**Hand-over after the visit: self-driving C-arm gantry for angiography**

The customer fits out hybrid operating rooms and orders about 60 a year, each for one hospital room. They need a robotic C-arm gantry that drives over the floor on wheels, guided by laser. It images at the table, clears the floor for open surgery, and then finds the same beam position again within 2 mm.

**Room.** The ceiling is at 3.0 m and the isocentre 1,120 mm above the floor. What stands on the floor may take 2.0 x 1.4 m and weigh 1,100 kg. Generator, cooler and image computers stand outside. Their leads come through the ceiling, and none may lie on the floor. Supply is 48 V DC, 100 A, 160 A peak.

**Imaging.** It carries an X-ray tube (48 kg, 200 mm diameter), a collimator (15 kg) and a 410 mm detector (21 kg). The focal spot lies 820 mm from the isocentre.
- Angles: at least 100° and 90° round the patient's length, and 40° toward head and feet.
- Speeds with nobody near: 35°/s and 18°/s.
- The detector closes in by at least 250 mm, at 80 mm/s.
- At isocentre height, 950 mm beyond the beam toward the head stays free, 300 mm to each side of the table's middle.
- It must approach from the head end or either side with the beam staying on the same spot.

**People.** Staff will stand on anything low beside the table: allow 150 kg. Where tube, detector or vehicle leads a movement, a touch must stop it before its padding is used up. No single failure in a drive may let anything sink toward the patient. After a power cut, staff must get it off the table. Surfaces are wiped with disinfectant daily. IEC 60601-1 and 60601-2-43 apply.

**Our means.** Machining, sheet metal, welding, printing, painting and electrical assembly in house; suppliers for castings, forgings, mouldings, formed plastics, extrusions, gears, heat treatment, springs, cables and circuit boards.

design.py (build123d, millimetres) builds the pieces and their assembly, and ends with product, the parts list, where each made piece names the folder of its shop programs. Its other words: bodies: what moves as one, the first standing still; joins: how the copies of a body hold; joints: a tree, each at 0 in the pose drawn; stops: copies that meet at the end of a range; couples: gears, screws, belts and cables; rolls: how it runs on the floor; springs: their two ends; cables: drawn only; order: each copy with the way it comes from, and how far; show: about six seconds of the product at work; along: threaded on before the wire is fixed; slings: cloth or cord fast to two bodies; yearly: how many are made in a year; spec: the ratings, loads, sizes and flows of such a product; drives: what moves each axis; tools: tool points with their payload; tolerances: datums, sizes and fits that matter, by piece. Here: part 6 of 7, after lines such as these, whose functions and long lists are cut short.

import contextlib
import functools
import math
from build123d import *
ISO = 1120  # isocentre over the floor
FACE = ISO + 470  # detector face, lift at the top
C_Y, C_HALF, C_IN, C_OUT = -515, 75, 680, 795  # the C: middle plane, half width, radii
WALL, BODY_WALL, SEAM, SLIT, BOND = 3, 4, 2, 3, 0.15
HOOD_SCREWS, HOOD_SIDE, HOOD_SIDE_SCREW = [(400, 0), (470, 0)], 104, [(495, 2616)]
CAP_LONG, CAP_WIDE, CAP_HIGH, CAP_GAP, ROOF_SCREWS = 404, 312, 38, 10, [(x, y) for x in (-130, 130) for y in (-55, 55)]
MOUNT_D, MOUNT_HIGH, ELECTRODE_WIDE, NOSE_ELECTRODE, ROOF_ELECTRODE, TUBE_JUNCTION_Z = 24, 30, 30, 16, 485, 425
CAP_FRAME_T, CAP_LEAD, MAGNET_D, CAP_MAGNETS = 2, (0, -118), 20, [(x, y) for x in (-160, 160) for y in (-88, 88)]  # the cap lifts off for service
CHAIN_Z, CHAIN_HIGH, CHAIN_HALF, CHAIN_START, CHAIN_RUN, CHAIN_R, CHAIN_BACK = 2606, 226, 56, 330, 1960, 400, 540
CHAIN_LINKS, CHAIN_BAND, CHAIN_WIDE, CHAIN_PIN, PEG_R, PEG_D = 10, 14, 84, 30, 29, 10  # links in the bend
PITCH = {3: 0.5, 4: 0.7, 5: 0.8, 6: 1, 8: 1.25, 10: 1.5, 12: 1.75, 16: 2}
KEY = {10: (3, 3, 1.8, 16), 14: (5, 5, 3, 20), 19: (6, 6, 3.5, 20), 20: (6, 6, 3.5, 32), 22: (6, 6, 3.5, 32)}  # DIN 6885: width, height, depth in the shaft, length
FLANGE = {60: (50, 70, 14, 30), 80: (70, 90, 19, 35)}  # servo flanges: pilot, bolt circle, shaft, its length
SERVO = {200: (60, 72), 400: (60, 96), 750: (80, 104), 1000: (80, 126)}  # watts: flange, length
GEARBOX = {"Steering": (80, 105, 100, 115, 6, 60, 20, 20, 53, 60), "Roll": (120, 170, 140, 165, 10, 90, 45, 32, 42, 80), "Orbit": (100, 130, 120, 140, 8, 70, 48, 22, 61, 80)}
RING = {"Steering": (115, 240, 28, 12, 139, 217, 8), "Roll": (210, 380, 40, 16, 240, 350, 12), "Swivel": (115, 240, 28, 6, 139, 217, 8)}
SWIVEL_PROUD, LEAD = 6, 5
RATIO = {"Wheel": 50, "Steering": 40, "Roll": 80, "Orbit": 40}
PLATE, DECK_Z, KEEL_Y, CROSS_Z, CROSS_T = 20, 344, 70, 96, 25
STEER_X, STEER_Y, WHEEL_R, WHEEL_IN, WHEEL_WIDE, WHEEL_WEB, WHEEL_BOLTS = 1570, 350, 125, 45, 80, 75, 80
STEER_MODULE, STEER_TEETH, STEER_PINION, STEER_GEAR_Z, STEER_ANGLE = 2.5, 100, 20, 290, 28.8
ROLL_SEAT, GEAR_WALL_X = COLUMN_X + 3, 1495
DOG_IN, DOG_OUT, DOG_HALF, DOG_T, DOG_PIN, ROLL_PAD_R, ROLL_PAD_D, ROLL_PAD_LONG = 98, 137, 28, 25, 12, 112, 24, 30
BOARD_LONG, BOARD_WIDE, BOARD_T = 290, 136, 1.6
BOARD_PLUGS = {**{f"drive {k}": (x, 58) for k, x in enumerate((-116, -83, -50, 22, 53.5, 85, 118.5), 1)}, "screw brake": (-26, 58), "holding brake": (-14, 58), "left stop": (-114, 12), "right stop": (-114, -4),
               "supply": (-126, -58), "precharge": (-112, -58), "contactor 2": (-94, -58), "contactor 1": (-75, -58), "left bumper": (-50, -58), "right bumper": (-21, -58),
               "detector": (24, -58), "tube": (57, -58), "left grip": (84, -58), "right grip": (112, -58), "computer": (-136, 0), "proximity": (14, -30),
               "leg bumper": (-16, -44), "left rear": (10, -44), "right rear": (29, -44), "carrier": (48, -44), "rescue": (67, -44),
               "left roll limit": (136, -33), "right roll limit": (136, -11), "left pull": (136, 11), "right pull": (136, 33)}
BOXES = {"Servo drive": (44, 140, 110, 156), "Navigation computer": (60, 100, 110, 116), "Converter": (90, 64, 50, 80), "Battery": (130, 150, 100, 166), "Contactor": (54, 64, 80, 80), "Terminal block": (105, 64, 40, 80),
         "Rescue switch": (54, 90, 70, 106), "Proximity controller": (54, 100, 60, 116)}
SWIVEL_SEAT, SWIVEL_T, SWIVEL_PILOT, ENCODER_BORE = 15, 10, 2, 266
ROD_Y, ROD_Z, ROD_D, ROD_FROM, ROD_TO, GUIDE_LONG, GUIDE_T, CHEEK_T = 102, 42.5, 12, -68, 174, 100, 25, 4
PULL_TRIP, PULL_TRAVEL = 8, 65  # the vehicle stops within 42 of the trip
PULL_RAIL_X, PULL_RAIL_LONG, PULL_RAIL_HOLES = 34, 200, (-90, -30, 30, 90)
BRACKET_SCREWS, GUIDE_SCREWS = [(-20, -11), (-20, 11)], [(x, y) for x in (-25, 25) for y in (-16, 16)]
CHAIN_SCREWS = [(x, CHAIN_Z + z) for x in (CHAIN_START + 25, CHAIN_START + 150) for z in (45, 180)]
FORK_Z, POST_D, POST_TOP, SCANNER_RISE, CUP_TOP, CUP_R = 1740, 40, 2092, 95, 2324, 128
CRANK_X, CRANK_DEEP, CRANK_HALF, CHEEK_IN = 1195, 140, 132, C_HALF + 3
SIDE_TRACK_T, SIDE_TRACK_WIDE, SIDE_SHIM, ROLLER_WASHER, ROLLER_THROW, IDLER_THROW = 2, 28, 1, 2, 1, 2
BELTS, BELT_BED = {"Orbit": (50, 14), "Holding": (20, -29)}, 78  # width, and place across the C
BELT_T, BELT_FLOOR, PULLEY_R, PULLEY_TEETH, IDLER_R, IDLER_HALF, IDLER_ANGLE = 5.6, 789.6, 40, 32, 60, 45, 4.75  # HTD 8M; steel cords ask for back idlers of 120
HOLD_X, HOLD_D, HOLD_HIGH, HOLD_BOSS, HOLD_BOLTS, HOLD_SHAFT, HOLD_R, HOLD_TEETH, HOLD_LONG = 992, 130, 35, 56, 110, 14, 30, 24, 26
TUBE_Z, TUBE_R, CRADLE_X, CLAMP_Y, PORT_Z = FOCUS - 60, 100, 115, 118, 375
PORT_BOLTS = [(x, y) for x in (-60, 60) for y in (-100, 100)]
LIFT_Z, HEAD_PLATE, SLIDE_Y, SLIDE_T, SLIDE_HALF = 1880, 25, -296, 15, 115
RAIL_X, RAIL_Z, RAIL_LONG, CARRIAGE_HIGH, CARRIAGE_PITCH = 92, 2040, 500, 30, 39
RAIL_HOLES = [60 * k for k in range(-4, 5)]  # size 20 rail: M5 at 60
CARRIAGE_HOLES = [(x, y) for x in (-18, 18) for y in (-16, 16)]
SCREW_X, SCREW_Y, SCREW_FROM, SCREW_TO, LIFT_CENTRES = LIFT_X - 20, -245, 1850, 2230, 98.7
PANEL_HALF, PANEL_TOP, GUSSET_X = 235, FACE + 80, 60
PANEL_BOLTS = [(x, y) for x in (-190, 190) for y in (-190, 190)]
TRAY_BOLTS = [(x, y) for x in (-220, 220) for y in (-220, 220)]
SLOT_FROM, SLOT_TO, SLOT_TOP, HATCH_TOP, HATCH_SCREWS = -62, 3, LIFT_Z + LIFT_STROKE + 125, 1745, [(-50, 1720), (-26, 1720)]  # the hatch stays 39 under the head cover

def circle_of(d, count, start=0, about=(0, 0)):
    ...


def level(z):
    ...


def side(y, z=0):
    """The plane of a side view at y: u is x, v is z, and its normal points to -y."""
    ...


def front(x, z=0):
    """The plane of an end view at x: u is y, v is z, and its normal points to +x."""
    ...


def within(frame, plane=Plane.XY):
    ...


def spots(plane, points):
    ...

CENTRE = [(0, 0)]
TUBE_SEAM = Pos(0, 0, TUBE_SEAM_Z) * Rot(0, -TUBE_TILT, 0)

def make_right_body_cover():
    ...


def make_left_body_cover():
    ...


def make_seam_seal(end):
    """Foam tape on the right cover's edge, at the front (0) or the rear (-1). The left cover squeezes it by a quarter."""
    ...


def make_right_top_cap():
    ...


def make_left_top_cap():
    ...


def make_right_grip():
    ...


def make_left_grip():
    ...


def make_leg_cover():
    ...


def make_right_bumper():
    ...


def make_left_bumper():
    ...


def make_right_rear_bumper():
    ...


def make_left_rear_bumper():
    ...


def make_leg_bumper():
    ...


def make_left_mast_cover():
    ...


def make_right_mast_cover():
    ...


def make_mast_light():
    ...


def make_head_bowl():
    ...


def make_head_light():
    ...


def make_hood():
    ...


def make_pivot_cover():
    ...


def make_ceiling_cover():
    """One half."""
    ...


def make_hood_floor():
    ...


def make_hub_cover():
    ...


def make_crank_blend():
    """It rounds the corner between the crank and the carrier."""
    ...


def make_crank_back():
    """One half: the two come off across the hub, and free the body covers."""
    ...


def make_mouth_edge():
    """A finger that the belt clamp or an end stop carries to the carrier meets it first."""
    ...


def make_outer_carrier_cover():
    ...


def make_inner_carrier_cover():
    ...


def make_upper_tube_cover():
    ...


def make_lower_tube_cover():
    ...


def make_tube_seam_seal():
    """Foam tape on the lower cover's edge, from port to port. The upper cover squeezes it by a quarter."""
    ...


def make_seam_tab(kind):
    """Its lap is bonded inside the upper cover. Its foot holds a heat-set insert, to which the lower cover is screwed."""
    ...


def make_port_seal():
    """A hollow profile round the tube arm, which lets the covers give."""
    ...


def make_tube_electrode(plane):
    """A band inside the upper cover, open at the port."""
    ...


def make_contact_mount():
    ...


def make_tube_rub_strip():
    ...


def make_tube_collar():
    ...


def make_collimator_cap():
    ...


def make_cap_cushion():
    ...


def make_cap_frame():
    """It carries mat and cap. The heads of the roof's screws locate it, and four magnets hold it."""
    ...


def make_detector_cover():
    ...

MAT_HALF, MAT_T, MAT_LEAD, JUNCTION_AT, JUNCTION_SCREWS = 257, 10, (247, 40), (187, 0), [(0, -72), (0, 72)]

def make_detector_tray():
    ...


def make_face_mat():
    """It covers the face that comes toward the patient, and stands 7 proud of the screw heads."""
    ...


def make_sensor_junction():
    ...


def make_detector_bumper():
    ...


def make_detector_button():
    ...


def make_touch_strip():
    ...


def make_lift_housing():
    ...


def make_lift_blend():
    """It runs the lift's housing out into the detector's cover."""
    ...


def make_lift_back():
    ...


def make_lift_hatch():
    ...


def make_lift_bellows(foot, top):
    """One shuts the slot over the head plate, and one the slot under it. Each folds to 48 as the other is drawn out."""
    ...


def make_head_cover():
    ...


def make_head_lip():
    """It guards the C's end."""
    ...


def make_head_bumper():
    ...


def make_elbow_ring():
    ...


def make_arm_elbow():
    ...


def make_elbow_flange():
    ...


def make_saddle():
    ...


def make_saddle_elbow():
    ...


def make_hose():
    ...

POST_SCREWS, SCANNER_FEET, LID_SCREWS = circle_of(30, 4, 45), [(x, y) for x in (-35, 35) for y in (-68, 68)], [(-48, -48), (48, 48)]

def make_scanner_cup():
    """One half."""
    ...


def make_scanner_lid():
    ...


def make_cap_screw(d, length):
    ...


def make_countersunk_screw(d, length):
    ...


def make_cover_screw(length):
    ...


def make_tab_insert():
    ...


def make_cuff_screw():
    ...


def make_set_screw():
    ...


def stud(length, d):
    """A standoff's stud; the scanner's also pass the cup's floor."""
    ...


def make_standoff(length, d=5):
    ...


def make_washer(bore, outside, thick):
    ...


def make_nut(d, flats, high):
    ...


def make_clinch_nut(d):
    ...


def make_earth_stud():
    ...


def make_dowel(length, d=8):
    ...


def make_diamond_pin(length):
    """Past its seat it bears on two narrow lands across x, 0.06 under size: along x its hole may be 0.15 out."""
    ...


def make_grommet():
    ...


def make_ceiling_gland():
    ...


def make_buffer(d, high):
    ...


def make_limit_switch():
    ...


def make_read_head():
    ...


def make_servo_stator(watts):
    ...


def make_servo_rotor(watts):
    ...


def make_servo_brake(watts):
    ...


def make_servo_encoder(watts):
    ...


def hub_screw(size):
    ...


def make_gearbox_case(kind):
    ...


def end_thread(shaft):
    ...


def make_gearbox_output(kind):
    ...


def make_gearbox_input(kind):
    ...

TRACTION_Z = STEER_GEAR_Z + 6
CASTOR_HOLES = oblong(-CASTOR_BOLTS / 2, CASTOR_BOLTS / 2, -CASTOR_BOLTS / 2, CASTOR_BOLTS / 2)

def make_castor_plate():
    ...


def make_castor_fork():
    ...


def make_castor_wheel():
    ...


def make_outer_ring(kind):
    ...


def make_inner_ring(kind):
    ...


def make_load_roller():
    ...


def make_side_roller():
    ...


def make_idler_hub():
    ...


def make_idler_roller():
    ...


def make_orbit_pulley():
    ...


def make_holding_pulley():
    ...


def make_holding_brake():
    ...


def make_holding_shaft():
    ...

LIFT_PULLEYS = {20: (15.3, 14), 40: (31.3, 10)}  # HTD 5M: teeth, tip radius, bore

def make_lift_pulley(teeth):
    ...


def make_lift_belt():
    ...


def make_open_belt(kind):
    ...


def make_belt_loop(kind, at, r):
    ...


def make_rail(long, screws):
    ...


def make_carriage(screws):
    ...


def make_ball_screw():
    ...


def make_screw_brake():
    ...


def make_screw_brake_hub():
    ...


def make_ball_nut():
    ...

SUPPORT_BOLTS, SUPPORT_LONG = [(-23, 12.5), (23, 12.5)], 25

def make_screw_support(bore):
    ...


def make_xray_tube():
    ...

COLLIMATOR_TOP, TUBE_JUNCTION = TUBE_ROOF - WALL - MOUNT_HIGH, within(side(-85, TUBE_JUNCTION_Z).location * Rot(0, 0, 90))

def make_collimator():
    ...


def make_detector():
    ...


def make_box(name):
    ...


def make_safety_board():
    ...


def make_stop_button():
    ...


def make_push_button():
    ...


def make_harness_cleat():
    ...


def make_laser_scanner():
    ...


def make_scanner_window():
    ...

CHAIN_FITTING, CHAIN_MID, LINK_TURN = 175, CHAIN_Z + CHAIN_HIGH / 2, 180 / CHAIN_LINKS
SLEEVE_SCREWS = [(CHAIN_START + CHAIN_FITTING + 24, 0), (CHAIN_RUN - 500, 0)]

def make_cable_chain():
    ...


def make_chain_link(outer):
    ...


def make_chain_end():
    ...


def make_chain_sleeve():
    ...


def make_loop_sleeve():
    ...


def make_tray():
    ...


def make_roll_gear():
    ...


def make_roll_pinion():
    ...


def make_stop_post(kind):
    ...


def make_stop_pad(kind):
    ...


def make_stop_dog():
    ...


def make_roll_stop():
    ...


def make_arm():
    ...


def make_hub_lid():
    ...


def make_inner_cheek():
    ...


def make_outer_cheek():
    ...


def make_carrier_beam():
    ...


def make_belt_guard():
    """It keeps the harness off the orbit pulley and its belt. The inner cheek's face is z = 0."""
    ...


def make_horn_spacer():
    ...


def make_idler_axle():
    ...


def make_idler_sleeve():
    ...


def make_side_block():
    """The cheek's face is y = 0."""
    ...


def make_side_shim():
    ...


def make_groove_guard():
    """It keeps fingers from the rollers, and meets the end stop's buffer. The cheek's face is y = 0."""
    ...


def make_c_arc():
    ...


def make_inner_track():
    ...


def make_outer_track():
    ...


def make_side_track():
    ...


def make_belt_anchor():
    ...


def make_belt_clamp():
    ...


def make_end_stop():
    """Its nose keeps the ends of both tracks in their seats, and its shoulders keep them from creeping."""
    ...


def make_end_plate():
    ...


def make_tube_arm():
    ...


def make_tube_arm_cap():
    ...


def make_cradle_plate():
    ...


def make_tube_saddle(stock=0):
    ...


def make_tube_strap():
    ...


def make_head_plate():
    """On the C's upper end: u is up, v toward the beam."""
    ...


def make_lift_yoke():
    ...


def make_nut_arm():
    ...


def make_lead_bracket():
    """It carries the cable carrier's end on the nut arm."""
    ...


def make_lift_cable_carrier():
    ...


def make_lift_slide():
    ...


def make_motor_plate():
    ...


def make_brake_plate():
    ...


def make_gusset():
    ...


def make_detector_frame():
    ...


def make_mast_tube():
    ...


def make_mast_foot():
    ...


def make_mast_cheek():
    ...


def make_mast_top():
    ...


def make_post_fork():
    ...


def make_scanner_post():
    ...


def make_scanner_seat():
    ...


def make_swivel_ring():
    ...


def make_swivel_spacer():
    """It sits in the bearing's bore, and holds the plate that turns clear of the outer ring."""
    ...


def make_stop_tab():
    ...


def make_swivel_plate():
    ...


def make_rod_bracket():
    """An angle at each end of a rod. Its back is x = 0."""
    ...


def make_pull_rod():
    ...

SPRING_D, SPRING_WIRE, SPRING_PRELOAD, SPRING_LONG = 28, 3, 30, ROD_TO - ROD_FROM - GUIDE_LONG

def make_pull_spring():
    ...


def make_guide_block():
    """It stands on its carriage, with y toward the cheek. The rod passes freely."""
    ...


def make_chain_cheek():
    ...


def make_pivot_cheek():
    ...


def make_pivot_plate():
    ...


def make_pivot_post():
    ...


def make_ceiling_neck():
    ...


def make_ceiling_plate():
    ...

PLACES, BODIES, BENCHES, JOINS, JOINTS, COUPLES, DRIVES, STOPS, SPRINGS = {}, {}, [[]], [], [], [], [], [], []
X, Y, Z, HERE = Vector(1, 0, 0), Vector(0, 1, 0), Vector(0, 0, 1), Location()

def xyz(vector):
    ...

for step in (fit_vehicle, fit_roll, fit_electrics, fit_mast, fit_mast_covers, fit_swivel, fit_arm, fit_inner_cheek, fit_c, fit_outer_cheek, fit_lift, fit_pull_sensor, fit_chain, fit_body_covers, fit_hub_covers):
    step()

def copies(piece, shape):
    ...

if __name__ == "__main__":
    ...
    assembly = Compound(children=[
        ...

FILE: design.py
        *copies("Castor plate", make_castor_plate()),  # Castor plate
        *copies("Castor fork", make_castor_fork()),  # Castor fork
        *copies("Castor wheel", make_castor_wheel()),  # Castor wheel
        *copies("Leg cover", make_leg_cover()),  # Leg cover
        *copies("Leg bumper", make_leg_bumper()),  # Leg bumper
        *copies("Roll stop", make_roll_stop()),  # Roll stop
        *copies("Roll stop pad", make_buffer(ROLL_PAD_D, ROLL_PAD_LONG)),  # Roll stop pad
        *copies("Earth stud", make_earth_stud()),  # Earth stud
        *copies("Limit switch", make_limit_switch()),  # Limit switch
        *copies("Roll gear", make_roll_gear()),  # Roll gear
        *copies("Roll encoder ring", make_washer(274.1, 284, 10)),  # Roll encoder ring
        *copies("Roll outer ring", make_outer_ring("Roll")),  # Roll outer ring
        *copies("Roll inner ring", make_inner_ring("Roll")),  # Roll inner ring
        *copies("Stop dog", make_stop_dog()),  # Stop dog
        *copies("Read head", make_read_head()),  # Read head
        *copies("Roll gearbox case", make_gearbox_case("Roll")),  # Roll gearbox case
        *copies("Roll gearbox output", make_gearbox_output("Roll")),  # Roll gearbox output
        *copies("Roll gearbox input", make_gearbox_input("Roll")),  # Roll gearbox input
        *copies("Roll pinion", make_roll_pinion()),  # Roll pinion
        *copies("End washer M10", make_washer(11, 44, 3)),  # End washer M10
        *copies("Servo stator 1000 W", make_servo_stator(1000)),  # Servo stator 1000 W
        *copies("Servo rotor 1000 W", make_servo_rotor(1000)),  # Servo rotor 1000 W
        *copies("Servo brake 1000 W", make_servo_brake(1000)),  # Servo brake 1000 W
        *copies("Servo encoder 1000 W", make_servo_encoder(1000)),  # Servo encoder 1000 W
        *copies("Tray", make_tray()),  # Tray
        *copies("Clinch nut M4", make_clinch_nut(4)),  # Clinch nut M4
        *copies("Clinch nut M5", make_clinch_nut(5)),  # Clinch nut M5
        *copies("Navigation computer", make_box("Navigation computer")),  # Navigation computer
        *copies("Converter", make_box("Converter")),  # Converter
        *copies("Battery", make_box("Battery")),  # Battery
        *copies("Rescue switch", make_box("Rescue switch")),  # Rescue switch
        *copies("Proximity controller", make_box("Proximity controller")),  # Proximity controller
        *copies("Harness cleat", make_harness_cleat()),  # Harness cleat
        *copies("Terminal block", make_box("Terminal block")),  # Terminal block
        *copies("Contactor", make_box("Contactor")),  # Contactor
        *copies("Servo drive", make_box("Servo drive")),  # Servo drive
        *copies("Safety board", make_safety_board()),  # Safety board
        *copies("Mast foot", make_mast_foot()),  # Mast foot
        *copies("Mast tube", make_mast_tube()),  # Mast tube
        *copies("Mast cheek", make_mast_cheek()),  # Mast cheek
        *copies("Mast top", make_mast_top()),  # Mast top
        *copies("Post fork", make_post_fork()),  # Post fork
        *copies("Scanner post", make_scanner_post()),  # Scanner post
        *copies("Scanner cup", make_scanner_cup()),  # Scanner cup
        *copies("Spacer sleeve", make_washer(5.3, 8, WALL)),  # Spacer sleeve
        *copies("Scanner seat", make_scanner_seat()),  # Scanner seat
        *copies("Grommet", make_grommet()),  # Grommet
        *copies("Laser scanner", make_laser_scanner()),  # Laser scanner
        *copies("Scanner window", make_scanner_window()),  # Scanner window
        *copies("Scanner lid", make_scanner_lid()),  # Scanner lid
        *copies("Left mast cover", make_left_mast_cover()),  # Left mast cover
        *copies("Stop button", make_stop_button()),  # Stop button
        *copies("Stop button nut", make_washer(22, 30, 6)),  # Stop button nut
        *copies("Push button", make_push_button()),  # Push button
        *copies("Push button nut", make_washer(22, 30, 6)),  # Push button nut
        *copies("Right mast cover", make_right_mast_cover()),  # Right mast cover
        *copies("Mast light", make_mast_light()),  # Mast light
        *copies("Swivel ring", make_swivel_ring()),  # Swivel ring
        *copies("Swivel spacer", make_swivel_spacer()),  # Swivel spacer
        *copies("Stop tab", make_stop_tab()),  # Stop tab
        *copies("Swivel stop", make_stop_post("Swivel")),  # Swivel stop
        *copies("Head bowl", make_head_bowl()),  # Head bowl
        *copies("Head light", make_head_light()),  # Head light
        *copies("Swivel outer ring", make_outer_ring("Swivel")),  # Swivel outer ring
        *copies("Swivel inner ring", make_inner_ring("Swivel")),  # Swivel inner ring
        *copies("Swivel plate", make_swivel_plate()),  # Swivel plate
        *copies("Swivel encoder ring", make_washer(ENCODER_BORE, ENCODER_BORE + 10, 44)),  # Swivel encoder ring
        *copies("Arm", make_arm()),  # Arm
        *copies("Inner cheek", make_inner_cheek()),  # Inner cheek
        *copies("Roller washer", make_washer(22.1, 32, ROLLER_WASHER)),  # Roller washer
        *copies("Load roller", make_load_roller()),  # Load roller
        *copies("Roller nut", make_nut(18, 27, 9)),  # Roller nut
        *copies("Side shim", make_side_shim()),  # Side shim
        *copies("Side block", make_side_block()),  # Side block
        *copies("Side roller, thread lock", make_side_roller()),  # Side roller, thread lock
        *copies("Groove guard", make_groove_guard()),  # Groove guard
        *copies("Orbit gearbox case", make_gearbox_case("Orbit")),  # Orbit gearbox case
        *copies("Orbit gearbox output", make_gearbox_output("Orbit")),  # Orbit gearbox output
        *copies("Orbit gearbox input", make_gearbox_input("Orbit")),  # Orbit gearbox input
        *copies("Orbit pulley", make_orbit_pulley()),  # Orbit pulley
        *copies("Servo stator 750 W", make_servo_stator(750)),  # Servo stator 750 W
        *copies("Servo rotor 750 W", make_servo_rotor(750)),  # Servo rotor 750 W
        *copies("Servo brake 750 W", make_servo_brake(750)),  # Servo brake 750 W
        *copies("Servo encoder 750 W", make_servo_encoder(750)),  # Servo encoder 750 W
        *copies("Carrier beam", make_carrier_beam()),  # Carrier beam
        *copies("Horn spacer", make_horn_spacer()),  # Horn spacer
        *copies("Idler axle", make_idler_axle()),  # Idler axle
        *copies("Idler hub", make_idler_hub()),  # Idler hub
        *copies("Idler roller", make_idler_roller()),  # Idler roller
        *copies("Idler sleeve", make_idler_sleeve()),  # Idler sleeve
        *copies("Inner carrier cover", make_inner_carrier_cover()),  # Inner carrier cover
        *copies("C arc", make_c_arc()),  # C arc
        *copies("End plate", make_end_plate()),  # End plate
        *copies("Tube arm", make_tube_arm()),  # Tube arm
        *copies("Tube arm cap", make_tube_arm_cap()),  # Tube arm cap
        *copies("Cradle plate", make_cradle_plate()),  # Cradle plate
        *copies("Tube saddle", make_tube_saddle()),  # Tube saddle
        *copies("Xray tube", make_xray_tube()),  # Xray tube
        *copies("Tube strap", make_tube_strap()),  # Tube strap
        *copies("Collimator", make_collimator()),  # Collimator
        *copies("Lower tube cover", make_lower_tube_cover()),  # Lower tube cover
        *copies("Tube rub strip", make_tube_rub_strip()),  # Tube rub strip
        *copies("Tube seam seal", make_tube_seam_seal()),  # Tube seam seal
        *copies("Port seal", make_port_seal()),  # Port seal
        *copies("Nose electrode", make_tube_electrode(within(TUBE_SEAM, level(NOSE_ELECTRODE)))),  # Nose electrode
        *copies("Roof electrode", make_tube_electrode(level(ROOF_ELECTRODE))),  # Roof electrode
        *copies("Contact mount", make_contact_mount()),  # Contact mount
        *copies("Upper tube cover", make_upper_tube_cover()),  # Upper tube cover
        *copies("Side seam tab", make_seam_tab("Side")),  # Side seam tab
        *copies("Nose seam tab", make_seam_tab("Nose")),  # Nose seam tab
        *copies("Tail seam tab", make_seam_tab("Tail")),  # Tail seam tab
        *copies("Tab insert", make_tab_insert()),  # Tab insert
        *copies("Tube collar", make_tube_collar()),  # Tube collar
        *copies("Cap cushion", make_cap_cushion()),  # Cap cushion
        *copies("Cap frame", make_cap_frame()),  # Cap frame
        *copies("Cap magnet", make_washer(0, MAGNET_D, WALL)),  # Cap magnet
        *copies("Collimator cap", make_collimator_cap()),  # Collimator cap
        *copies("Side track", make_side_track()),  # Side track
        *copies("Inner track", make_inner_track()),  # Inner track
        *copies("Outer track", make_outer_track()),  # Outer track
        *copies("End stop", make_end_stop()),  # End stop
        *copies("Belt anchor", make_belt_anchor()),  # Belt anchor
        *copies("Orbit belt", make_open_belt("Orbit")),  # Orbit belt
        *copies("Belt clamp", make_belt_clamp()),  # Belt clamp
        *copies("Anchor screw, thread lock", make_cover_screw(20)),  # Anchor screw, thread lock
        *copies("Orbit belt loop", make_belt_loop("Orbit", CRANK_X, PULLEY_R)),  # Orbit belt loop
        *copies("Holding belt", make_open_belt("Holding")),  # Holding belt
        *copies("Holding belt loop", make_belt_loop("Holding", HOLD_X, HOLD_R)),  # Holding belt loop
        *copies("Holding pulley", make_holding_pulley()),  # Holding pulley
        *copies("Holding brake", make_holding_brake()),  # Holding brake
        *copies("Holding brake shaft", make_holding_shaft()),  # Holding brake shaft
        *copies("Mouth edge", make_mouth_edge()),  # Mouth edge
        *copies("Belt guard", make_belt_guard()),  # Belt guard
        *copies("Outer cheek", make_outer_cheek()),  # Outer cheek
        *copies("Outer carrier cover", make_outer_carrier_cover()),  # Outer carrier cover
        *copies("Elbow flange", make_elbow_flange()),  # Elbow flange
        *copies("Arm elbow", make_arm_elbow()),  # Arm elbow
        *copies("Elbow ring", make_elbow_ring()),  # Elbow ring
        *copies("Saddle", make_saddle()),  # Saddle
        *copies("Saddle elbow", make_saddle_elbow()),  # Saddle elbow
        *copies("Hose", make_hose()),  # Hose
        *copies("Cuff screw", make_cuff_screw()),  # Cuff screw
        *copies("Head plate", make_head_plate()),  # Head plate
        *copies("Lift yoke", make_lift_yoke()),  # Lift yoke
        *copies("Lift slide", make_lift_slide()),  # Lift slide
        *copies("Motor plate", make_motor_plate()),  # Motor plate
        *copies("Brake plate", make_brake_plate()),  # Brake plate
        *copies("Screw brake", make_screw_brake()),  # Screw brake
        *copies("Screw brake hub", make_screw_brake_hub()),  # Screw brake hub
        *copies("Lift stop", make_stop_post("Lift")),  # Lift stop
        *copies("Lift stop pad", make_stop_pad("Lift")),  # Lift stop pad
        *copies("Lift rail", make_rail(RAIL_LONG, RAIL_HOLES)),  # Lift rail
        *copies("Lift carriage", make_carriage(CARRIAGE_HOLES)),  # Lift carriage
        *copies("Ball screw", make_ball_screw()),  # Ball screw
        *copies("Ball nut", make_ball_nut()),  # Ball nut
        *copies("Nut arm", make_nut_arm()),  # Nut arm
        *copies("Floating support", make_screw_support(10)),  # Floating support
        *copies("Fixed support", make_screw_support(12)),  # Fixed support
        *copies("Support nut, thread lock", make_nut(12, 19, 8)),  # Support nut, thread lock
        *copies("Lift pulley 20", make_lift_pulley(20)),  # Lift pulley 20
        *copies("Lift pulley 40", make_lift_pulley(40)),  # Lift pulley 40
        *copies("Lift belt", make_lift_belt()),  # Lift belt
        *copies("Gusset", make_gusset()),  # Gusset
        *copies("Detector frame", make_detector_frame()),  # Detector frame
        *copies("Detector", make_detector()),  # Detector
        *copies("Lift housing", make_lift_housing()),  # Lift housing
        *copies("Lift blend", make_lift_blend()),  # Lift blend
        *copies("Detector cover", make_detector_cover()),  # Detector cover
        *copies("Detector tray", make_detector_tray()),  # Detector tray
        *copies("Detector bumper", make_detector_bumper()),  # Detector bumper
        *copies("Face mat", make_face_mat()),  # Face mat
        *copies("Sensor junction", make_sensor_junction()),  # Sensor junction
        *copies("Touch strip", make_touch_strip()),  # Touch strip
        *copies("Detector button", make_detector_button()),  # Detector button
        *copies("Lift back", make_lift_back()),  # Lift back
        *copies("Lift hatch", make_lift_hatch()),  # Lift hatch
        *copies("Lift bellows", make_lift_bellows(LIFT_Z + 77, SLOT_TOP)),  # Lift bellows
        *copies("Lower lift bellows", make_lift_bellows(HATCH_TOP, ISO + C_IN)),  # Lower lift bellows
        *copies("Lift cable carrier", make_lift_cable_carrier()),  # Lift cable carrier
        *copies("Lead bracket", make_lead_bracket()),  # Lead bracket
        *copies("Head cover", make_head_cover()),  # Head cover
        *copies("Head lip", make_head_lip()),  # Head lip
        *copies("Head bumper", make_head_bumper()),  # Head bumper
        *copies("Rod bracket", make_rod_bracket()),  # Rod bracket
        *copies("Pull rod", make_pull_rod()),  # Pull rod
        *copies("Pull rail", make_rail(PULL_RAIL_LONG, PULL_RAIL_HOLES)),  # Pull rail
        *copies("Pull carriage", make_carriage(GUIDE_SCREWS)),  # Pull carriage
        *copies("Pull stop", make_washer(ROD_D + 0.1, 20, SPRING_LONG - PULL_TRAVEL)),  # Pull stop
        *copies("Pull spring", make_pull_spring()),  # Pull spring
        *copies("Guide block", make_guide_block()),  # Guide block
        *copies("Chain cheek", make_chain_cheek()),  # Chain cheek
        *copies("Cable chain", make_cable_chain()),  # Cable chain
        *copies("Chain sleeve", make_chain_sleeve()),  # Chain sleeve
        *copies("Outer chain link", make_chain_link(True)),  # Outer chain link
        *copies("Inner chain link", make_chain_link(False)),  # Inner chain link
        *copies("Chain end", make_chain_end()),  # Chain end
        *copies("Loop sleeve", make_loop_sleeve()),  # Loop sleeve
        *copies("Ceiling gland", make_ceiling_gland()),  # Ceiling gland
        *copies("Ceiling cover", make_ceiling_cover()),  # Ceiling cover
        *copies("Hood floor", make_hood_floor()),  # Hood floor
        *copies("Ceiling neck", make_ceiling_neck()),  # Ceiling neck
        *copies("Ceiling plate", make_ceiling_plate()),  # Ceiling plate
        *copies("Pivot plate", make_pivot_plate()),  # Pivot plate
        *copies("Pivot post", make_pivot_post()),  # Pivot post
        *copies("Pivot cheek", make_pivot_cheek()),  # Pivot cheek
        *copies("Hood", make_hood()),  # Hood
        *copies("Pivot cover", make_pivot_cover()),  # Pivot cover
        *copies("Left body cover", make_left_body_cover()),  # Left body cover
        *copies("Left top cap", make_left_top_cap()),  # Left top cap
        *copies("Left grip", make_left_grip()),  # Left grip
        *copies("Left bumper", make_left_bumper()),  # Left bumper
        *copies("Right body cover", make_right_body_cover()),  # Right body cover
        *copies("Right top cap", make_right_top_cap()),  # Right top cap
        *copies("Right grip", make_right_grip()),  # Right grip
        *copies("Right bumper", make_right_bumper()),  # Right bumper
        *copies("Left rear bumper", make_left_rear_bumper()),  # Left rear bumper
        *copies("Right rear bumper", make_right_rear_bumper()),  # Right rear bumper
        *copies("Front seam seal", make_seam_seal(0)),  # Front seam seal
        *copies("Rear seam seal", make_seam_seal(-1)),  # Rear seam seal
        *copies("Hub lid", make_hub_lid()),  # Hub lid
        *copies("Crank back", make_crank_back()),  # Crank back
        *copies("Hub cover", make_hub_cover()),  # Hub cover
        *copies("Crank blend", make_crank_blend()),  # Crank blend
        *copies("Set screw, thread lock", make_set_screw()),  # Set screw, thread lock
        *copies("Buffer 20x15", make_buffer(20, 15)),  # Buffer 20x15
        *copies("Buffer 20x40", make_buffer(20, 40)),  # Buffer 20x40
        *copies("Buffer 20x50", make_buffer(20, 50)),  # Buffer 20x50
        *copies("Cover screw M5x12", make_cover_screw(12)),  # Cover screw M5x12
        *copies("Cover screw M5x16", make_cover_screw(16)),  # Cover screw M5x16
        *copies("Countersunk screw M5x16, thread lock", make_countersunk_screw(5, 16)),  # Countersunk screw M5x16, thread lock
        *copies("Countersunk screw M10x30, thread lock", make_countersunk_screw(10, 30)),  # Countersunk screw M10x30, thread lock
        *copies("Wide washer M5", make_washer(5.3, 15, 1.2)),  # Wide washer M5
        *copies("Wide washer M8", make_washer(8.4, 24, 2)),  # Wide washer M8
        *copies("Diamond pin 8x20", make_diamond_pin(20)),  # Diamond pin 8x20
        *copies("Diamond pin 8x30", make_diamond_pin(30)),  # Diamond pin 8x30
        *copies("Diamond pin 8x40", make_diamond_pin(40)),  # Diamond pin 8x40
        *copies("Dowel 8x20", make_dowel(20)),  # Dowel 8x20
        *copies("Dowel 8x30", make_dowel(30)),  # Dowel 8x30
        *copies("Dowel 8x40", make_dowel(40)),  # Dowel 8x40
        *copies("Dowel 12x40", make_dowel(40, 12)),  # Dowel 12x40
        *copies("Screw M3x6", make_cap_screw(3, 6)),  # Screw M3x6
        *copies("Screw M3x14", make_cap_screw(3, 14)),  # Screw M3x14
        *copies("Screw M3x20", make_cap_screw(3, 20)),  # Screw M3x20
        *copies("Screw M3x30, thread lock", make_cap_screw(3, 30)),  # Screw M3x30, thread lock
        *copies("Screw M4x10", make_cap_screw(4, 10)),  # Screw M4x10
        *copies("Screw M4x12", make_cap_screw(4, 12)),  # Screw M4x12
        *copies("Screw M4x12, thread lock", make_cap_screw(4, 12)),  # Screw M4x12, thread lock
        *copies("Screw M5x12", make_cap_screw(5, 12)),  # Screw M5x12
        *copies("Screw M5x14", make_cap_screw(5, 14)),  # Screw M5x14
        *copies("Screw M5x16", make_cap_screw(5, 16)),  # Screw M5x16
        *copies("Screw M5x20", make_cap_screw(5, 20)),  # Screw M5x20
        *copies("Screw M5x25", make_cap_screw(5, 25)),  # Screw M5x25
        *copies("Screw M5x30", make_cap_screw(5, 30)),  # Screw M5x30
        *copies("Screw M6x12", make_cap_screw(6, 12)),  # Screw M6x12
        *copies("Screw M6x16", make_cap_screw(6, 16)),  # Screw M6x16
        *copies("Screw M6x20", make_cap_screw(6, 20)),  # Screw M6x20
        *copies("Screw M6x20, thread lock", make_cap_screw(6, 20)),  # Screw M6x20, thread lock
        *copies("Screw M6x25", make_cap_screw(6, 25)),  # Screw M6x25
        *copies("Screw M6x25, thread lock", make_cap_screw(6, 25)),  # Screw M6x25, thread lock
        *copies("Screw M6x35, thread lock", make_cap_screw(6, 35)),  # Screw M6x35, thread lock
        *copies("Screw M6x40", make_cap_screw(6, 40)),  # Screw M6x40
        *copies("Screw M8x16", make_cap_screw(8, 16)),  # Screw M8x16
        *copies("Screw M8x20", make_cap_screw(8, 20)),  # Screw M8x20
        *copies("Screw M8x20, thread lock", make_cap_screw(8, 20)),  # Screw M8x20, thread lock
        *copies("Screw M8x25", make_cap_screw(8, 25)),  # Screw M8x25
        *copies("Screw M8x30", make_cap_screw(8, 30)),  # Screw M8x30
        *copies("Screw M8x30, thread lock", make_cap_screw(8, 30)),  # Screw M8x30, thread lock
        *copies("Screw M8x35", make_cap_screw(8, 35)),  # Screw M8x35
        *copies("Screw M8x35, thread lock", make_cap_screw(8, 35)),  # Screw M8x35, thread lock
        *copies("Screw M8x40", make_cap_screw(8, 40)),  # Screw M8x40
        *copies("Screw M8x60", make_cap_screw(8, 60)),  # Screw M8x60
        *copies("Screw M10x20, thread lock", make_cap_screw(10, 20)),  # Screw M10x20, thread lock
        *copies("Screw M10x25", make_cap_screw(10, 25)),  # Screw M10x25
        *copies("Screw M10x30", make_cap_screw(10, 30)),  # Screw M10x30
        *copies("Screw M10x30, thread lock", make_cap_screw(10, 30)),  # Screw M10x30, thread lock
        *copies("Screw M10x35", make_cap_screw(10, 35)),  # Screw M10x35
        *copies("Screw M10x40", make_cap_screw(10, 40)),  # Screw M10x40
        *copies("Screw M10x45", make_cap_screw(10, 45)),  # Screw M10x45
        *copies("Screw M12x45", make_cap_screw(12, 45)),  # Screw M12x45
        *copies("Screw M12x50", make_cap_screw(12, 50)),  # Screw M12x50
        *copies("Screw M12x80", make_cap_screw(12, 80)),  # Screw M12x80
        *copies("Screw M16x50", make_cap_screw(16, 50)),  # Screw M16x50
        *copies("Standoff M3x8", make_standoff(8, 3)),  # Standoff M3x8
        *copies("Standoff M3x40", make_standoff(40, 3)),  # Standoff M3x40
        *copies("Standoff M5x12", make_standoff(12, 5)),  # Standoff M5x12
        *copies("Standoff M5x16", make_standoff(16, 5)),  # Standoff M5x16
        *copies("Standoff M5x25", make_standoff(25, 5)),  # Standoff M5x25
        *copies("Standoff M5x35", make_standoff(35, 5)),  # Standoff M5x35
        *copies("Standoff M5x40", make_standoff(40, 5)),  # Standoff M5x40
        *copies("Standoff M5x50", make_standoff(50, 5)),  # Standoff M5x50
        *copies("Standoff M5x55", make_standoff(55, 5)),  # Standoff M5x55
        *copies("Standoff M5x75", make_standoff(75, 5)),  # Standoff M5x75
        *copies("Standoff M5x95", make_standoff(95, 5)),  # Standoff M5x95

        *copies("Standoff M5x140", make_standoff(140, 5)),  # Standoff M5x140
    ])


# ---------------------------------------------------------------- list of pieces
WHITE, GREY, FRAME = "#f1f1ed paint", "#aeb1b3 paint", "#4b5057 paint"
MADE = {("structural steel S355", FRAME): ["Spine floor", "Keel", "Cross member", "Spine lid", "Spine rib", "Fork rib", "Toe rib", "Tread", "Deck", "Column front", "Bearing wall", "Column side", "Gear wall", "Column top", "Roll stop", "Ballast",
                                            "Mast foot", "Mast tube", "Mast cheek", "Mast top", "Post fork"],
        ("structural steel S355", GREY): ["Scanner post"],
        ("structural steel S355", WHITE): ["End plate"],
        ("structural steel S355", "zinc steel"): ["Side block", "End stop", "Belt anchor", "Belt clamp", "Head plate", "Nut arm", "Stop tab", "Rod bracket", "Stop dog", "Guide block"],
        ("steel DC01", "black paint"): ["Cap frame"],
        ("galvanised steel DX51D", "zinc steel"): ["Tray"],
        ("alloy steel 42CrMo4", "steel"): ["Steering gear", "Steering pinion", "Roll gear", "Roll pinion", "Inner track", "Outer track"],
        ("steel C45", "blackened steel"): ["Lift stop", "Swivel stop", "Idler axle", "Idler sleeve", "Pull rod"],
        ("wear steel 450 HB", "steel"): ["Side track"],
        ("aluminium 7075-T6", "aluminium"): ["Inner cheek", "Outer cheek"],
        ("spring steel", "steel"): ["Pull spring"],
        ("aluminium 6061-T6", "aluminium"): ["Hub lid", "Cradle plate", "Tube saddle", "Tube strap", "Lift yoke", "Lift slide", "Motor plate", "Brake plate", "Lead bracket", "Gusset", "Detector frame", "Scanner seat",
                                             "Chain cheek", "Pivot cheek", "Pivot plate", "Pivot post", "Swivel ring", "Swivel spacer", "Carrier beam", "Horn spacer", "Groove guard"],
        ("aluminium 6061-T6", WHITE): ["C arc", "Swivel plate", "Ceiling neck", "Ceiling plate"],
        ("aluminium A356", "aluminium"): ["Arm"],
        ("aluminium A356", WHITE): ["Tube arm"],
        ("acetal (POM)", "white plastic"): ["Elbow flange"],
        ("ABS V0", WHITE): ["Left body cover", "Right body cover", "Left top cap", "Right top cap", "Leg cover", "Left mast cover", "Right mast cover", "Head bowl", "Hood", "Hood floor", "Pivot cover", "Ceiling cover", "Scanner cup", "Scanner lid", "Head cover",
                            "Hub cover", "Crank back", "Inner carrier cover", "Outer carrier cover", "Lower tube cover", "Upper tube cover", "Detector cover", "Detector tray", "Lift housing", "Lift back", "Lift hatch"],
        ("ABS V0", GREY): ["Collimator cap"],
        ("PA12", WHITE): ["Left grip", "Right grip", "Tube collar", "Saddle", "Saddle elbow", "Arm elbow", "Elbow ring", "Head lip", "Crank blend", "Lift blend", "Tube arm cap"],
        ("PA12", "white plastic"): ["Belt guard", "Side seam tab", "Nose seam tab", "Tail seam tab"],
        ("FR4", "green plastic"): ["Safety board"]}


def tapped(plane, points, d, depth, pitch=None, male=False):
    return [{"male": male, "d": d, "pitch": pitch or PITCH[d], "from": xyz(at.position), "to": xyz((at * Pos(0, 0, depth)).position)} for at in spots(plane, points)]


def bought(name, grams, finish="steel", material="steel", threads=None, **words):
    return {"bought": name, "grams": grams, "finish": finish, "material": material, **({"threads": threads} if threads else {}), **words}


def standard_parts():
    for piece in PLACES:
        kind, _, size = piece.partition(",")[0].rpartition(" ")
        if kind in ("Screw", "Countersunk screw", "Cover screw", "Dowel", "Clinch nut") and piece not in BOUGHT:
            yield piece, {"bought": {"Screw": "ISO4762 ", "Countersunk screw": "ISO10642 ", "Cover screw": "ISO7380 ", "Dowel": "ISO2338 ", "Clinch nut": "CLINCH "}[kind] + size}
        elif kind == "Diamond pin":
            yield piece, bought(f"relieved locating pin {size.replace('x', ' x ')}, hardened and ground to m6", round(int(size[2:]) / 3))
        elif kind == "Standoff":
            d, high = map(int, size[1:].split("x"))
            yield piece, bought(f"male-female hexagon standoff M{d} x {high} + {stud(high, d)}, {2 * d} across flats, steel", round(0.026 * d * d * high), "zinc steel",
                                threads=tapped(level(0), CENTRE, d, -stud(high, d), male=True) + tapped(level(high), CENTRE, d, -2 * d))
        elif kind == "Buffer":
            yield piece, bought(f"rubber stop buffer {size.replace('x', ' x ')} M6, one stud 10 mm", 18, "black rubber", "rubber", tapped(level(0), CENTRE, 6, -10, male=True))


def drive_parts():
    for watts, grams, brake in zip(SERVO, (1400, 1900, 3600, 4400), (1.3, 2, 3.2, 6)):
        name = f"brushless servo motor {SERVO[watts][0]} mm, 48 V {watts} W, 3000 rpm, with absolute encoder and 24 V spring brake {brake} N m"
        for part, share, finish in (("stator", 0.5, "black paint"), ("rotor", 0.22, "steel"), ("brake", 0.22, "aluminium"), ("encoder", 0.06, "#b3261e plastic")):
            yield f"Servo {part} {watts} W", bought(name, round(share * grams), finish)
    for kind, grams in zip(GEARBOX, (3200, 12000, 6500)):
        body, long, _, _, _, _, nose, shaft, out, size = GEARBOX[kind]
        name = f"planetary gearbox {body} mm, {RATIO[kind]}:1, {'keyed' if shaft in KEY else 'splined'} shaft {shaft}"
        yield f"{kind} gearbox case", bought(name, round(0.72 * grams), "aluminium", threads=tapped(level(-long), circle_of(FLANGE[size][1], 4, 45), 5, 12))
        yield f"{kind} gearbox output", bought(name, round(0.25 * grams), threads=tapped(level(nose + 1 + out), CENTRE, end_thread(shaft), -20))
        yield f"{kind} gearbox input", bought(name, 4 * size, threads=tapped(side(0.6), hub_screw(size), 4, -11))
    name = f"bevel planetary wheel gearbox {RATIO['Wheel']}:1, wheel load 5 kN"
    yield "Wheel gearbox case", bought(name, 9500, FRAME, threads=tapped(level(TRACTION_Z), circle_of(FLANGE[60][1], 4, 45), 5, -12) + tapped(level(STEER_GEAR_Z), circle_of(*RING["Steering"][4:2:-1]), 8, -16))
    yield "Wheel gearbox output", bought(name, 4200, threads=tapped(side(WHEEL_WEB), circle_of(WHEEL_BOLTS, 5), 10, 20))
    yield "Wheel gearbox input", bought(name, 300, threads=tapped(side(0.6), hub_screw(60), 4, -11))
    for kind, (bore, outside, wide, count, inner, _, bolt) in RING.items():
        load, grams = (281, 21300) if kind == "Roll" else (135, 5900)
        name = f"bolted crossed roller bearing {bore} x {outside} x {wide}, static {load} kN, {count} holes"
        yield f"{kind} outer ring", bought(name, round(0.56 * grams))
        yield f"{kind} inner ring", bought(name, round(0.44 * grams), threads=None if kind == "Steering" else tapped(level(0), circle_of(inner, count), bolt, wide))
    for teeth, (r, bore) in LIFT_PULLEYS.items():
        yield f"Lift pulley {teeth}", bought(f"timing pulley round-tooth 5 mm, {teeth} teeth, 15 wide, bore {bore}", round(0.16 * r * r), "aluminium", "aluminium", tapped(front(bore / 2 + 1, 10), CENTRE, 4, r - bore / 2 - 1))


def chain_threads(upright):
    return [t for s in (-1, 1) for t in tapped(side(s * CHAIN_HALF), CHAIN_SCREWS, 8, s * 16) + tapped(level(CHAIN_MID - s * CHAIN_HIGH / 2), upright, 5, s * CHAIN_BAND)]


CASTOR, IDLER, RAIL = "low heavy-duty swivel castor, 75 x 50 polyurethane wheel, 400 kg", "smooth idler pulley 120 x 86 on two ball bearings, bore 20", "profile rail and carriage 20, standard, 500 long, 17.8 kN"
BALL_SCREW, SCANNER, STOP_BUTTON = "ball screw and nut 16 x 5 with safety nut, 520 long, 13.5 kN", "navigation laser scanner 360 degrees, 24 V 25 W", "low-profile emergency stop switch for a 22 mm hole, red mushroom head, 2 NC"
ORBIT_BELT, HOLDING_BELT = (f"open timing belt round-tooth 8 mm, {wide} wide, steel cords, cut to length" for wide, _ in BELTS.values())
HOLDING_BRAKE, BUMPER = "spring brake 130 mm, 24 V 24 W, 35 N m, with absolute encoder and keyed shaft 14 on two ball bearings", "ribbed contact bumper 80 x 19, two NC contact chains and a proximity electrode, cut to length"
SCREW_BRAKE, PULL_RAIL = "spring brake 56 mm, 24 V 7 W, 1.3 N m, with encoder, bore 10 with flat", "profile rail and carriage 20, long, 200 long, 21.2 kN, 350 N m"
CHAIN, PUSH_BUTTON = "self-supporting cable chain 226 x 84, radius 400, 3100 long, sleeved bend, end brackets with strain relief", "flush push button for a 22 mm hole, 2 NO"
SEAM_TAPE, REAR_EDGE = "self-adhesive closed-cell EPDM foam tape 4 x 2.7, cut to length", "contact bumper 80 x 19, two NC contact chains, cut to length"
ELECTRODE, BELLOWS = "self-adhesive capacitive proximity foil 30 wide, 24 V, cut to length", "flat pleated way cover of coated fabric, 63 wide, 48 to 380 long, self-adhesive ends"
BOUGHT = {"Drive wheel": bought("drive wheel 250 x 80, polyurethane on cast iron, 5 bolts on 80", 9000, "#c98a2b plastic", "cast iron"),
          "Castor plate": bought(CASTOR, 600, "zinc steel", threads=tapped(level(CROSS_Z), CASTOR_HOLES, 8, -10)),
          "Castor fork": bought(CASTOR, 450, "zinc steel"),
          "Castor wheel": bought(CASTOR, 800, "#c98a2b plastic"),
          "Key 6": bought("shaft key 6 x 6 x 32 with round ends, supplied with the gearbox", 9),
          "Servo key": bought("shaft key 6 x 6 x 20 with round ends, supplied with the servo", 5),
          "Key 5": bought("shaft key 5 x 5 x 20 with round ends, supplied with the servo", 4),
          "Key 3": bought("shaft key 3 x 3 x 16 with round ends, supplied with the ball screw", 1),
          "End washer M6": bought("shaft end washer M6, 30 x 3", 16),
          "End washer M10": bought("shaft end washer M10, 44 x 3", 34),
          "Wide washer M5": bought("large washer ISO 7093, 5.3 x 15 x 1.2", 1.5, "zinc steel"),
          "Wide washer M8": bought("large washer ISO 7093, 8.4 x 24 x 2, 300 HV", 6, "zinc steel"),
          "Set screw, thread lock": {"bought": "ISO4026 M4x4"},
          "Anchor screw, thread lock": {"bought": "ISO7380 M5x20"},
          "Cuff screw": {"bought": "TAPPING 4.2x6.5"},
          "Tab insert": {"bought": "INSERT M5x6"},
          "Earth stud": bought("earth stud M6 with ring lug and lock nut", 12, "brass", "brass", tapped(level(0), CENTRE, 6, -8, male=True)),
          "Spacer sleeve": bought("steel spacer sleeve 5.3 x 8 x 3", 0.7),
          "Roller washer": bought("hardened support washer 22 x 32 x 2", 7),
          "Roller nut": bought("thin all-metal lock nut M18 x 1.5", 26, threads=tapped(level(0), CENTRE, 18, 9, 1.5)),
          "Load roller": bought("full-complement stud-type track roller KRVE 40 with eccentric collar, sealed, M18 x 1.5, static 26 kN", 260, threads=tapped(level(-17.4), CENTRE, 18, -19, 1.5, True)),
          "Side roller, thread lock": bought("stud-type track roller 22 x 12, sealed, M10 x 1, static 9 kN", 45, threads=tapped(level(0), CENTRE, 10, -23, 1, True)),
          "Side shim": bought("laminated peel shim 56 x 20 x 1, layers of 0.05", 8),
          "Roll stop pad": bought("polyurethane stop buffer 24 x 30 M6, 90 Shore A, one stud 10 mm", 22, "#c98a2b plastic", "rubber", tapped(level(0), CENTRE, 6, -10, male=True)),
          "Lift stop pad": bought("polyurethane buffer sleeve 20 x 26 x 40", 10, "#c98a2b plastic", "rubber"),
          "Support nut, thread lock": bought("bearing lock nut M12 x 1", 12, threads=tapped(level(0), CENTRE, 12, 8, 1)),
          "Idler hub": bought(IDLER, 520),
          "Idler roller": bought(IDLER, 1900, "aluminium", "aluminium"),
          "Orbit pulley": bought(f"timing pulley round-tooth 8 mm, {PULLEY_TEETH} teeth, 50 wide, bore 22 with keyway", 2100, "blackened steel"),
          "Orbit belt": bought(ORBIT_BELT, 700, "#e4e4df plastic", "rubber", flexible=True),
          "Orbit belt loop": bought(ORBIT_BELT, 330, "#e4e4df plastic", "rubber", flexible=True),
          "Holding belt": bought(HOLDING_BELT, 280, "#e4e4df plastic", "rubber", flexible=True),
          "Holding belt loop": bought(HOLDING_BELT, 75, "#e4e4df plastic", "rubber", flexible=True),
          "Holding pulley": bought(f"timing pulley round-tooth 8 mm, {HOLD_TEETH} teeth, 20 wide, bore {HOLD_SHAFT} with keyway", 500, "blackened steel",
                                   threads=tapped(front(HOLD_SHAFT / 2 + 1, HOLD_LONG / 2), CENTRE, 4, HOLD_R - HOLD_SHAFT / 2 - 1)),
          "Holding brake": bought(HOLDING_BRAKE, 2900, "blackened steel", threads=tapped(level(0), circle_of(HOLD_BOLTS, 4, 45), 8, 14)),
          "Holding brake shaft": bought(HOLDING_BRAKE, 330),
          "Mouth edge": bought("contact edge 25 x 10, two NC contact chains, mitred to an angle, with a plug", 35, "#f1f1ed plastic", "rubber"),
          "Lift belt": bought("timing belt round-tooth 5 mm, 15 wide, 350 long", 22, "black rubber", "rubber", flexible=True),
          "Lift rail": bought(RAIL, 1105),
          "Lift carriage": bought(RAIL, 300, threads=tapped(level(CARRIAGE_HIGH), CARRIAGE_HOLES, 5, -7)),
          "Pull rail": bought(PULL_RAIL, 440),
          "Pull carriage": bought(PULL_RAIL, 390, threads=tapped(level(CARRIAGE_HIGH), GUIDE_SCREWS, 5, -7)),
          "Pull stop": bought("polyurethane buffer sleeve 12 x 20, cut to length", 18, "#c98a2b plastic", "rubber"),
          "Ball screw": bought(BALL_SCREW, 660, threads=tapped(level(SCREW_FROM), CENTRE, 16, SCREW_TO - SCREW_FROM, LEAD, True) + tapped(level(SCREW_TO + SUPPORT_LONG - 2), CENTRE, 12, 16, 1, True)),
          "Ball nut": bought(BALL_SCREW, 200, threads=tapped(level(-10), CENTRE, 16, 50, LEAD)),
          "Screw brake": bought(SCREW_BRAKE, 380, "blackened steel"),
          "Screw brake hub": bought(SCREW_BRAKE, 60),
          "Floating support": bought("screw support unit, floating end, bore 10", 300, "blackened steel"),
          "Fixed support": bought("screw support unit, fixed end, bore 12", 420, "blackened steel"),
          "Limit switch": bought("inductive limit switch 28 x 16 x 10, range 4, 24 V, four wires, two PNP NC outputs", 20, "#e08a1e plastic", "PBT"),
          "Read head": bought("read head of an absolute magnetic ring encoder, 24 V", 45, "black plastic", "PBT"),
          "Roll encoder ring": bought("magnetic encoder ring 274 x 284 x 10", 320, "blackened steel"),
          "Swivel encoder ring": bought("magnetic encoder ring 266 x 276 x 44", 480, "blackened steel", "aluminium"),
          "Xray tube": bought("X-ray tube assembly 125 kV, 160 mm rotating anode, oil-cooled, lead-lined housing", 48000, "#c9c3ae paint", "aluminium", tapped(level(PORT_Z), PORT_BOLTS, 8, -16)),
          "Collimator": bought("motorised collimator with copper filters and dose meter, 24 V 40 W", 15000, FRAME, threads=tapped(level(COLLIMATOR_TOP), ROOF_SCREWS, 5, -12) + tapped(TUBE_JUNCTION, JUNCTION_SCREWS, 4, -10)),
          "Detector": bought("flat panel X-ray detector 410 x 410 with scatter grid, 24 V 60 W", 21000, GREY, "aluminium",
                             tapped(level(PANEL_TOP), PANEL_BOLTS, 8, -16) + tapped(level(FACE + WALL), TRAY_BOLTS, 5, 12)),
          "Servo drive": bought("servo drive 48 V (runs from 18) 30 A, 60 A peak, with safe stop 1 and safe torque off, safely limited speed and position, brake output and second encoder input", 750, "#39424e plastic", "aluminium"),
          "Navigation computer": bought("fanless navigation and motion computer 24 V 40 W, with watchdog output", 1300, "aluminium", "aluminium"),
          "Converter": bought("DC converter 48 V to 24 V 360 W", 550, "aluminium", "aluminium"),
          "Contactor": bought("DC contactor 48 V 160 A, coil 24 V, with mirror contact", 560, "#8d9094 plastic", "PBT"),
          "Terminal block": bought("fused distribution block 48 V 160 A with earth bar", 460, "#8d9094 plastic", "PBT"),
          "Battery": bought("buffer module 24 V 15 A: sealed lead battery 4.5 Ah with charger, thermistor and fuse", 4300, "#39424e plastic", "ABS"),
          "Rescue switch": bought("battery feed module 24 V 15 A: two relays in series, fuse and blocking diode", 380, "#8d9094 plastic", "PBT"),
          "Proximity controller": bought("capacitive safety controller 24 V 3 W, five channels, range 100 mm, two safe outputs", 260, "#e0b21e plastic", "PBT"),
          "Laser scanner": bought(SCANNER, 2100, FRAME, "aluminium", tapped(level(CUP_TOP), LID_SCREWS, 5, -12)),
          "Scanner window": bought(SCANNER, 300, "black plastic", "PC"),
          "Grommet": bought("rubber grommet for a 12 mm hole, 6 mm plate", 2, "black rubber", "rubber"),
          "Ceiling gland": bought("split cable entry flange 180 with strain relief and sleeve clamp", 420, "#f1f1ed plastic", "PA6"),
          "Loop sleeve": bought("zipped sleeve of coated fabric 100, 1400 long", 320, "#f1f1ed plastic", "fabric", flexible=True),
          "Harness cleat": bought("split cable cleat 96 with rubber liner", 210, "black plastic", "PA6"),
          "Push button": bought(PUSH_BUTTON, 35, "#aeb1b3 plastic", "PC", tapped(level(0), CENTRE, 22, -30, 1, True)),
          "Push button nut": bought(PUSH_BUTTON, 3, "black plastic", "PC", tapped(level(0), CENTRE, 22, 6, 1)),
          "Stop button": bought(STOP_BUTTON, 60, "#c0281e plastic", "PC", tapped(level(0), CENTRE, 22, -44, 1, True)),
          "Stop button nut": bought(STOP_BUTTON, 3, "black plastic", "PC", tapped(level(0), CENTRE, 22, 6, 1)),
          "Mast light": bought("flexible LED light strip in a PVC diffuser, 60 wide, 24 V 12 W", 650, "#bfe3ff plastic", "PVC"),
          "Head light": bought("flexible LED light strip in a PVC diffuser, 36 wide, 24 V 5 W", 130, "#bfe3ff plastic", "PVC"),
          "Leg bumper": bought(BUMPER, 2600, "#cfd0cf plastic", "rubber"),
          "Left bumper": bought(BUMPER, 1300, "#cfd0cf plastic", "rubber"),
          "Right bumper": bought(BUMPER, 1300, "#cfd0cf plastic", "rubber"),
          "Left rear bumper": bought(REAR_EDGE, 150, "#f1f1ed plastic", "rubber"),
          "Right rear bumper": bought(REAR_EDGE, 150, "#f1f1ed plastic", "rubber"),
          "Front seam seal": bought(SEAM_TAPE, 2, "#8d9094 plastic", "foam"),
          "Rear seam seal": bought(SEAM_TAPE, 4, "#8d9094 plastic", "foam"),
          "Head bumper": bought("rubber edge guard 20 x 8, cut to length", 45, "#55595e plastic", "rubber"),
          "Tube rub strip": bought("self-adhesive rubber rub strip 8 x 2, cut to length", 20, "#aeb1b3 plastic", "rubber"),
          "Tube seam seal": bought(SEAM_TAPE, 4, "#cfd0cf plastic", "foam"),
          "Port seal": bought("hollow silicone sponge profile 10 x 20, closes to 3, cut to length", 25, "#f1f1ed plastic", "foam"),
          "Nose electrode": bought(ELECTRODE, 70, "#b87333 plastic", "PET", flexible=True),
          "Roof electrode": bought(ELECTRODE, 45, "#b87333 plastic", "PET", flexible=True),
          "Contact mount": bought("sprung cover mount 24 x 30 M5 in a rubber boot, gives 8 mm any way from 12 N, two NC contacts open at 1 mm", 40, "black rubber", "rubber",
                                  tapped(level(0), CENTRE, 5, -8, male=True) + tapped(level(MOUNT_HIGH), CENTRE, 5, -10)),
          "Detector bumper": bought("contact edge 20 x 12, two NC contact chains, as a closed frame", 380, "#8d9094 plastic", "rubber"),
          "Face mat": bought("radiolucent foam contact mat 514 x 514 x 10, two NC film contacts", 260, "#8d9094 plastic", "foam"),
          "Sensor junction": bought("passive sensor junction box, 12 keyed sockets, 24 V", 110, "black plastic", "PBT"),
          "Cap magnet": bought("neodymium disc magnet 20 x 3, 45 N", 7),
          "Cap cushion": bought("foam contact mat 10 thick, two NC contact chains, as a closed frame with a plug", 70, "black rubber", "foam"),
          "Touch strip": bought("capacitive proximity strip 450 x 12, 24 V", 25, "#aeb1b3 plastic", "PC"),
          "Detector button": bought("self-adhesive membrane key pad, 2 keys, 24 V", 10, "#aeb1b3 plastic", "PC"),
          "Lift bellows": bought(BELLOWS, 45, "#f1f1ed plastic", "fabric", flexible=True),
          "Lower lift bellows": bought(BELLOWS, 45, "#f1f1ed plastic", "fabric", flexible=True),
          "Lift cable carrier": bought("one-piece cable carrier with film hinges 16 x 42, R100, 512 long, ends with strain relief", 150, "black plastic", "PA6", flexible=True),
          "Hose": bought("corrugated polyurethane hose 120, 750 long", 900, "#f1f1ed plastic", "TPU", flexible=True),
          "Cable chain": bought(CHAIN, 8900, "#e4e4df plastic", "PA6-GF30", chain_threads(HOOD_SCREWS + SLEEVE_SCREWS)),
          "Outer chain link": bought(CHAIN, 590, "#f1f1ed plastic", "PA6-GF30"),
          "Inner chain link": bought(CHAIN, 640, "#f1f1ed plastic", "PA6-GF30"),
          "Chain end": bought(CHAIN, 2700, "#e4e4df plastic", "PA6-GF30", chain_threads(HOOD_SCREWS)),
          "Chain sleeve": bought("zipped sleeve of coated fabric, 1500 long", 750, "#f1f1ed plastic", "fabric")}
PIECES = {**{name: {"folder": name.lower().replace(" ", "_"), "material": material, "finish": finish} for (material, finish), names in MADE.items() for name in names},
          **BOUGHT, **dict(drive_parts()), **dict(standard_parts())}

# ---------------------------------------------------------------- harness
CABLES = []


def via(body, *points, frame=HERE, spread=1):
    return [(body, (frame * Pos(*p)).position, spread) for p in points]


def on(copy, *points):
    """Points of a route in a copy's own coordinates."""
    piece, _, number = copy.rpartition("-")
    return via(next(body for body, names in BODIES.items() if copy in names), *points, frame=PLACES[piece][int(number) - 1])


def lane(route, u, v, across=Y, up=Z):
    """One cable's place in a bundle that follows a route: u across and v up, as the route starts."""
    ways, out = [(b[1] - a[1]).normalized() for a, b in zip(route, route[1:])], []
    for (body, at, spread), a, b in zip(route, ways[:1] + ways, ways + ways[-1:]):
        mitre, off = (a + b) / (1 + a.dot(b)), across * u + up * (v * spread)
        out.append((body, at + off - a * off.dot(mitre), 1))
        across, up = (w - (a + b) * w.dot(mitre) for w in (across, up))
    return out


def cable(d, finish, route):
    """A cable along a route, with its corners rounded to five diameters where there is room."""
    legs = [b[1] - a[1] for a, b in zip(route, route[1:])]
    tangents = [0.02, *(math.tan(math.radians(a.get_angle(b)) / 2) + 0.02 for a, b in zip(legs, legs[1:])), 0.02]
    room = [leg.length / (before + after) for leg, before, after in zip(legs, tangents, tangents[1:])]
    through = [(*route[0][:2], legs[0])]
    for k, (body, corner, _) in enumerate(route[1:-1]):
        back = min(5 * d * tangents[k + 1] + d, tangents[k + 1] * min(room[k:k + 2]))
        for s, way in zip((-1, 1), legs[k:]):
            at = corner + way.normalized() * (s * back)
            if (at - through[-1][1]).length > 2 and (at - route[-1][1]).length > 2:
                through.append((body, at, way))
    through.append((*route[-1][:2], legs[-1]))
    CABLES.append({"d": d, "finish": finish, "through": [[body, xyz(at), xyz(way.normalized())] for body, at, way in through]})


def plug(copy, row=-1, u=0, out=50):
    """From a socket of a box to the harness before it."""
    _, high, deep, _ = BOXES[copy.rpartition("-")[0]]
    return on(copy, (u, row * high / 4, deep), (u, row * high / 4, 110 + out))


def motor_plug(watts, number, out=55):
    size, long = SERVO[watts]
    return on(f"Servo stator {watts} W-{number}", (size / 2 + 14 + out, 0, 15 - long), (size / 2 + 14, 0, 15 - long))


def board_plug(name, out=150):
    return on("Safety board-1", *((*BOARD_PLUGS[name], z) for z in (BOARD_T, out)))


ROLL_BORE = (GEAR_WALL_X - 40, 0, ISO)
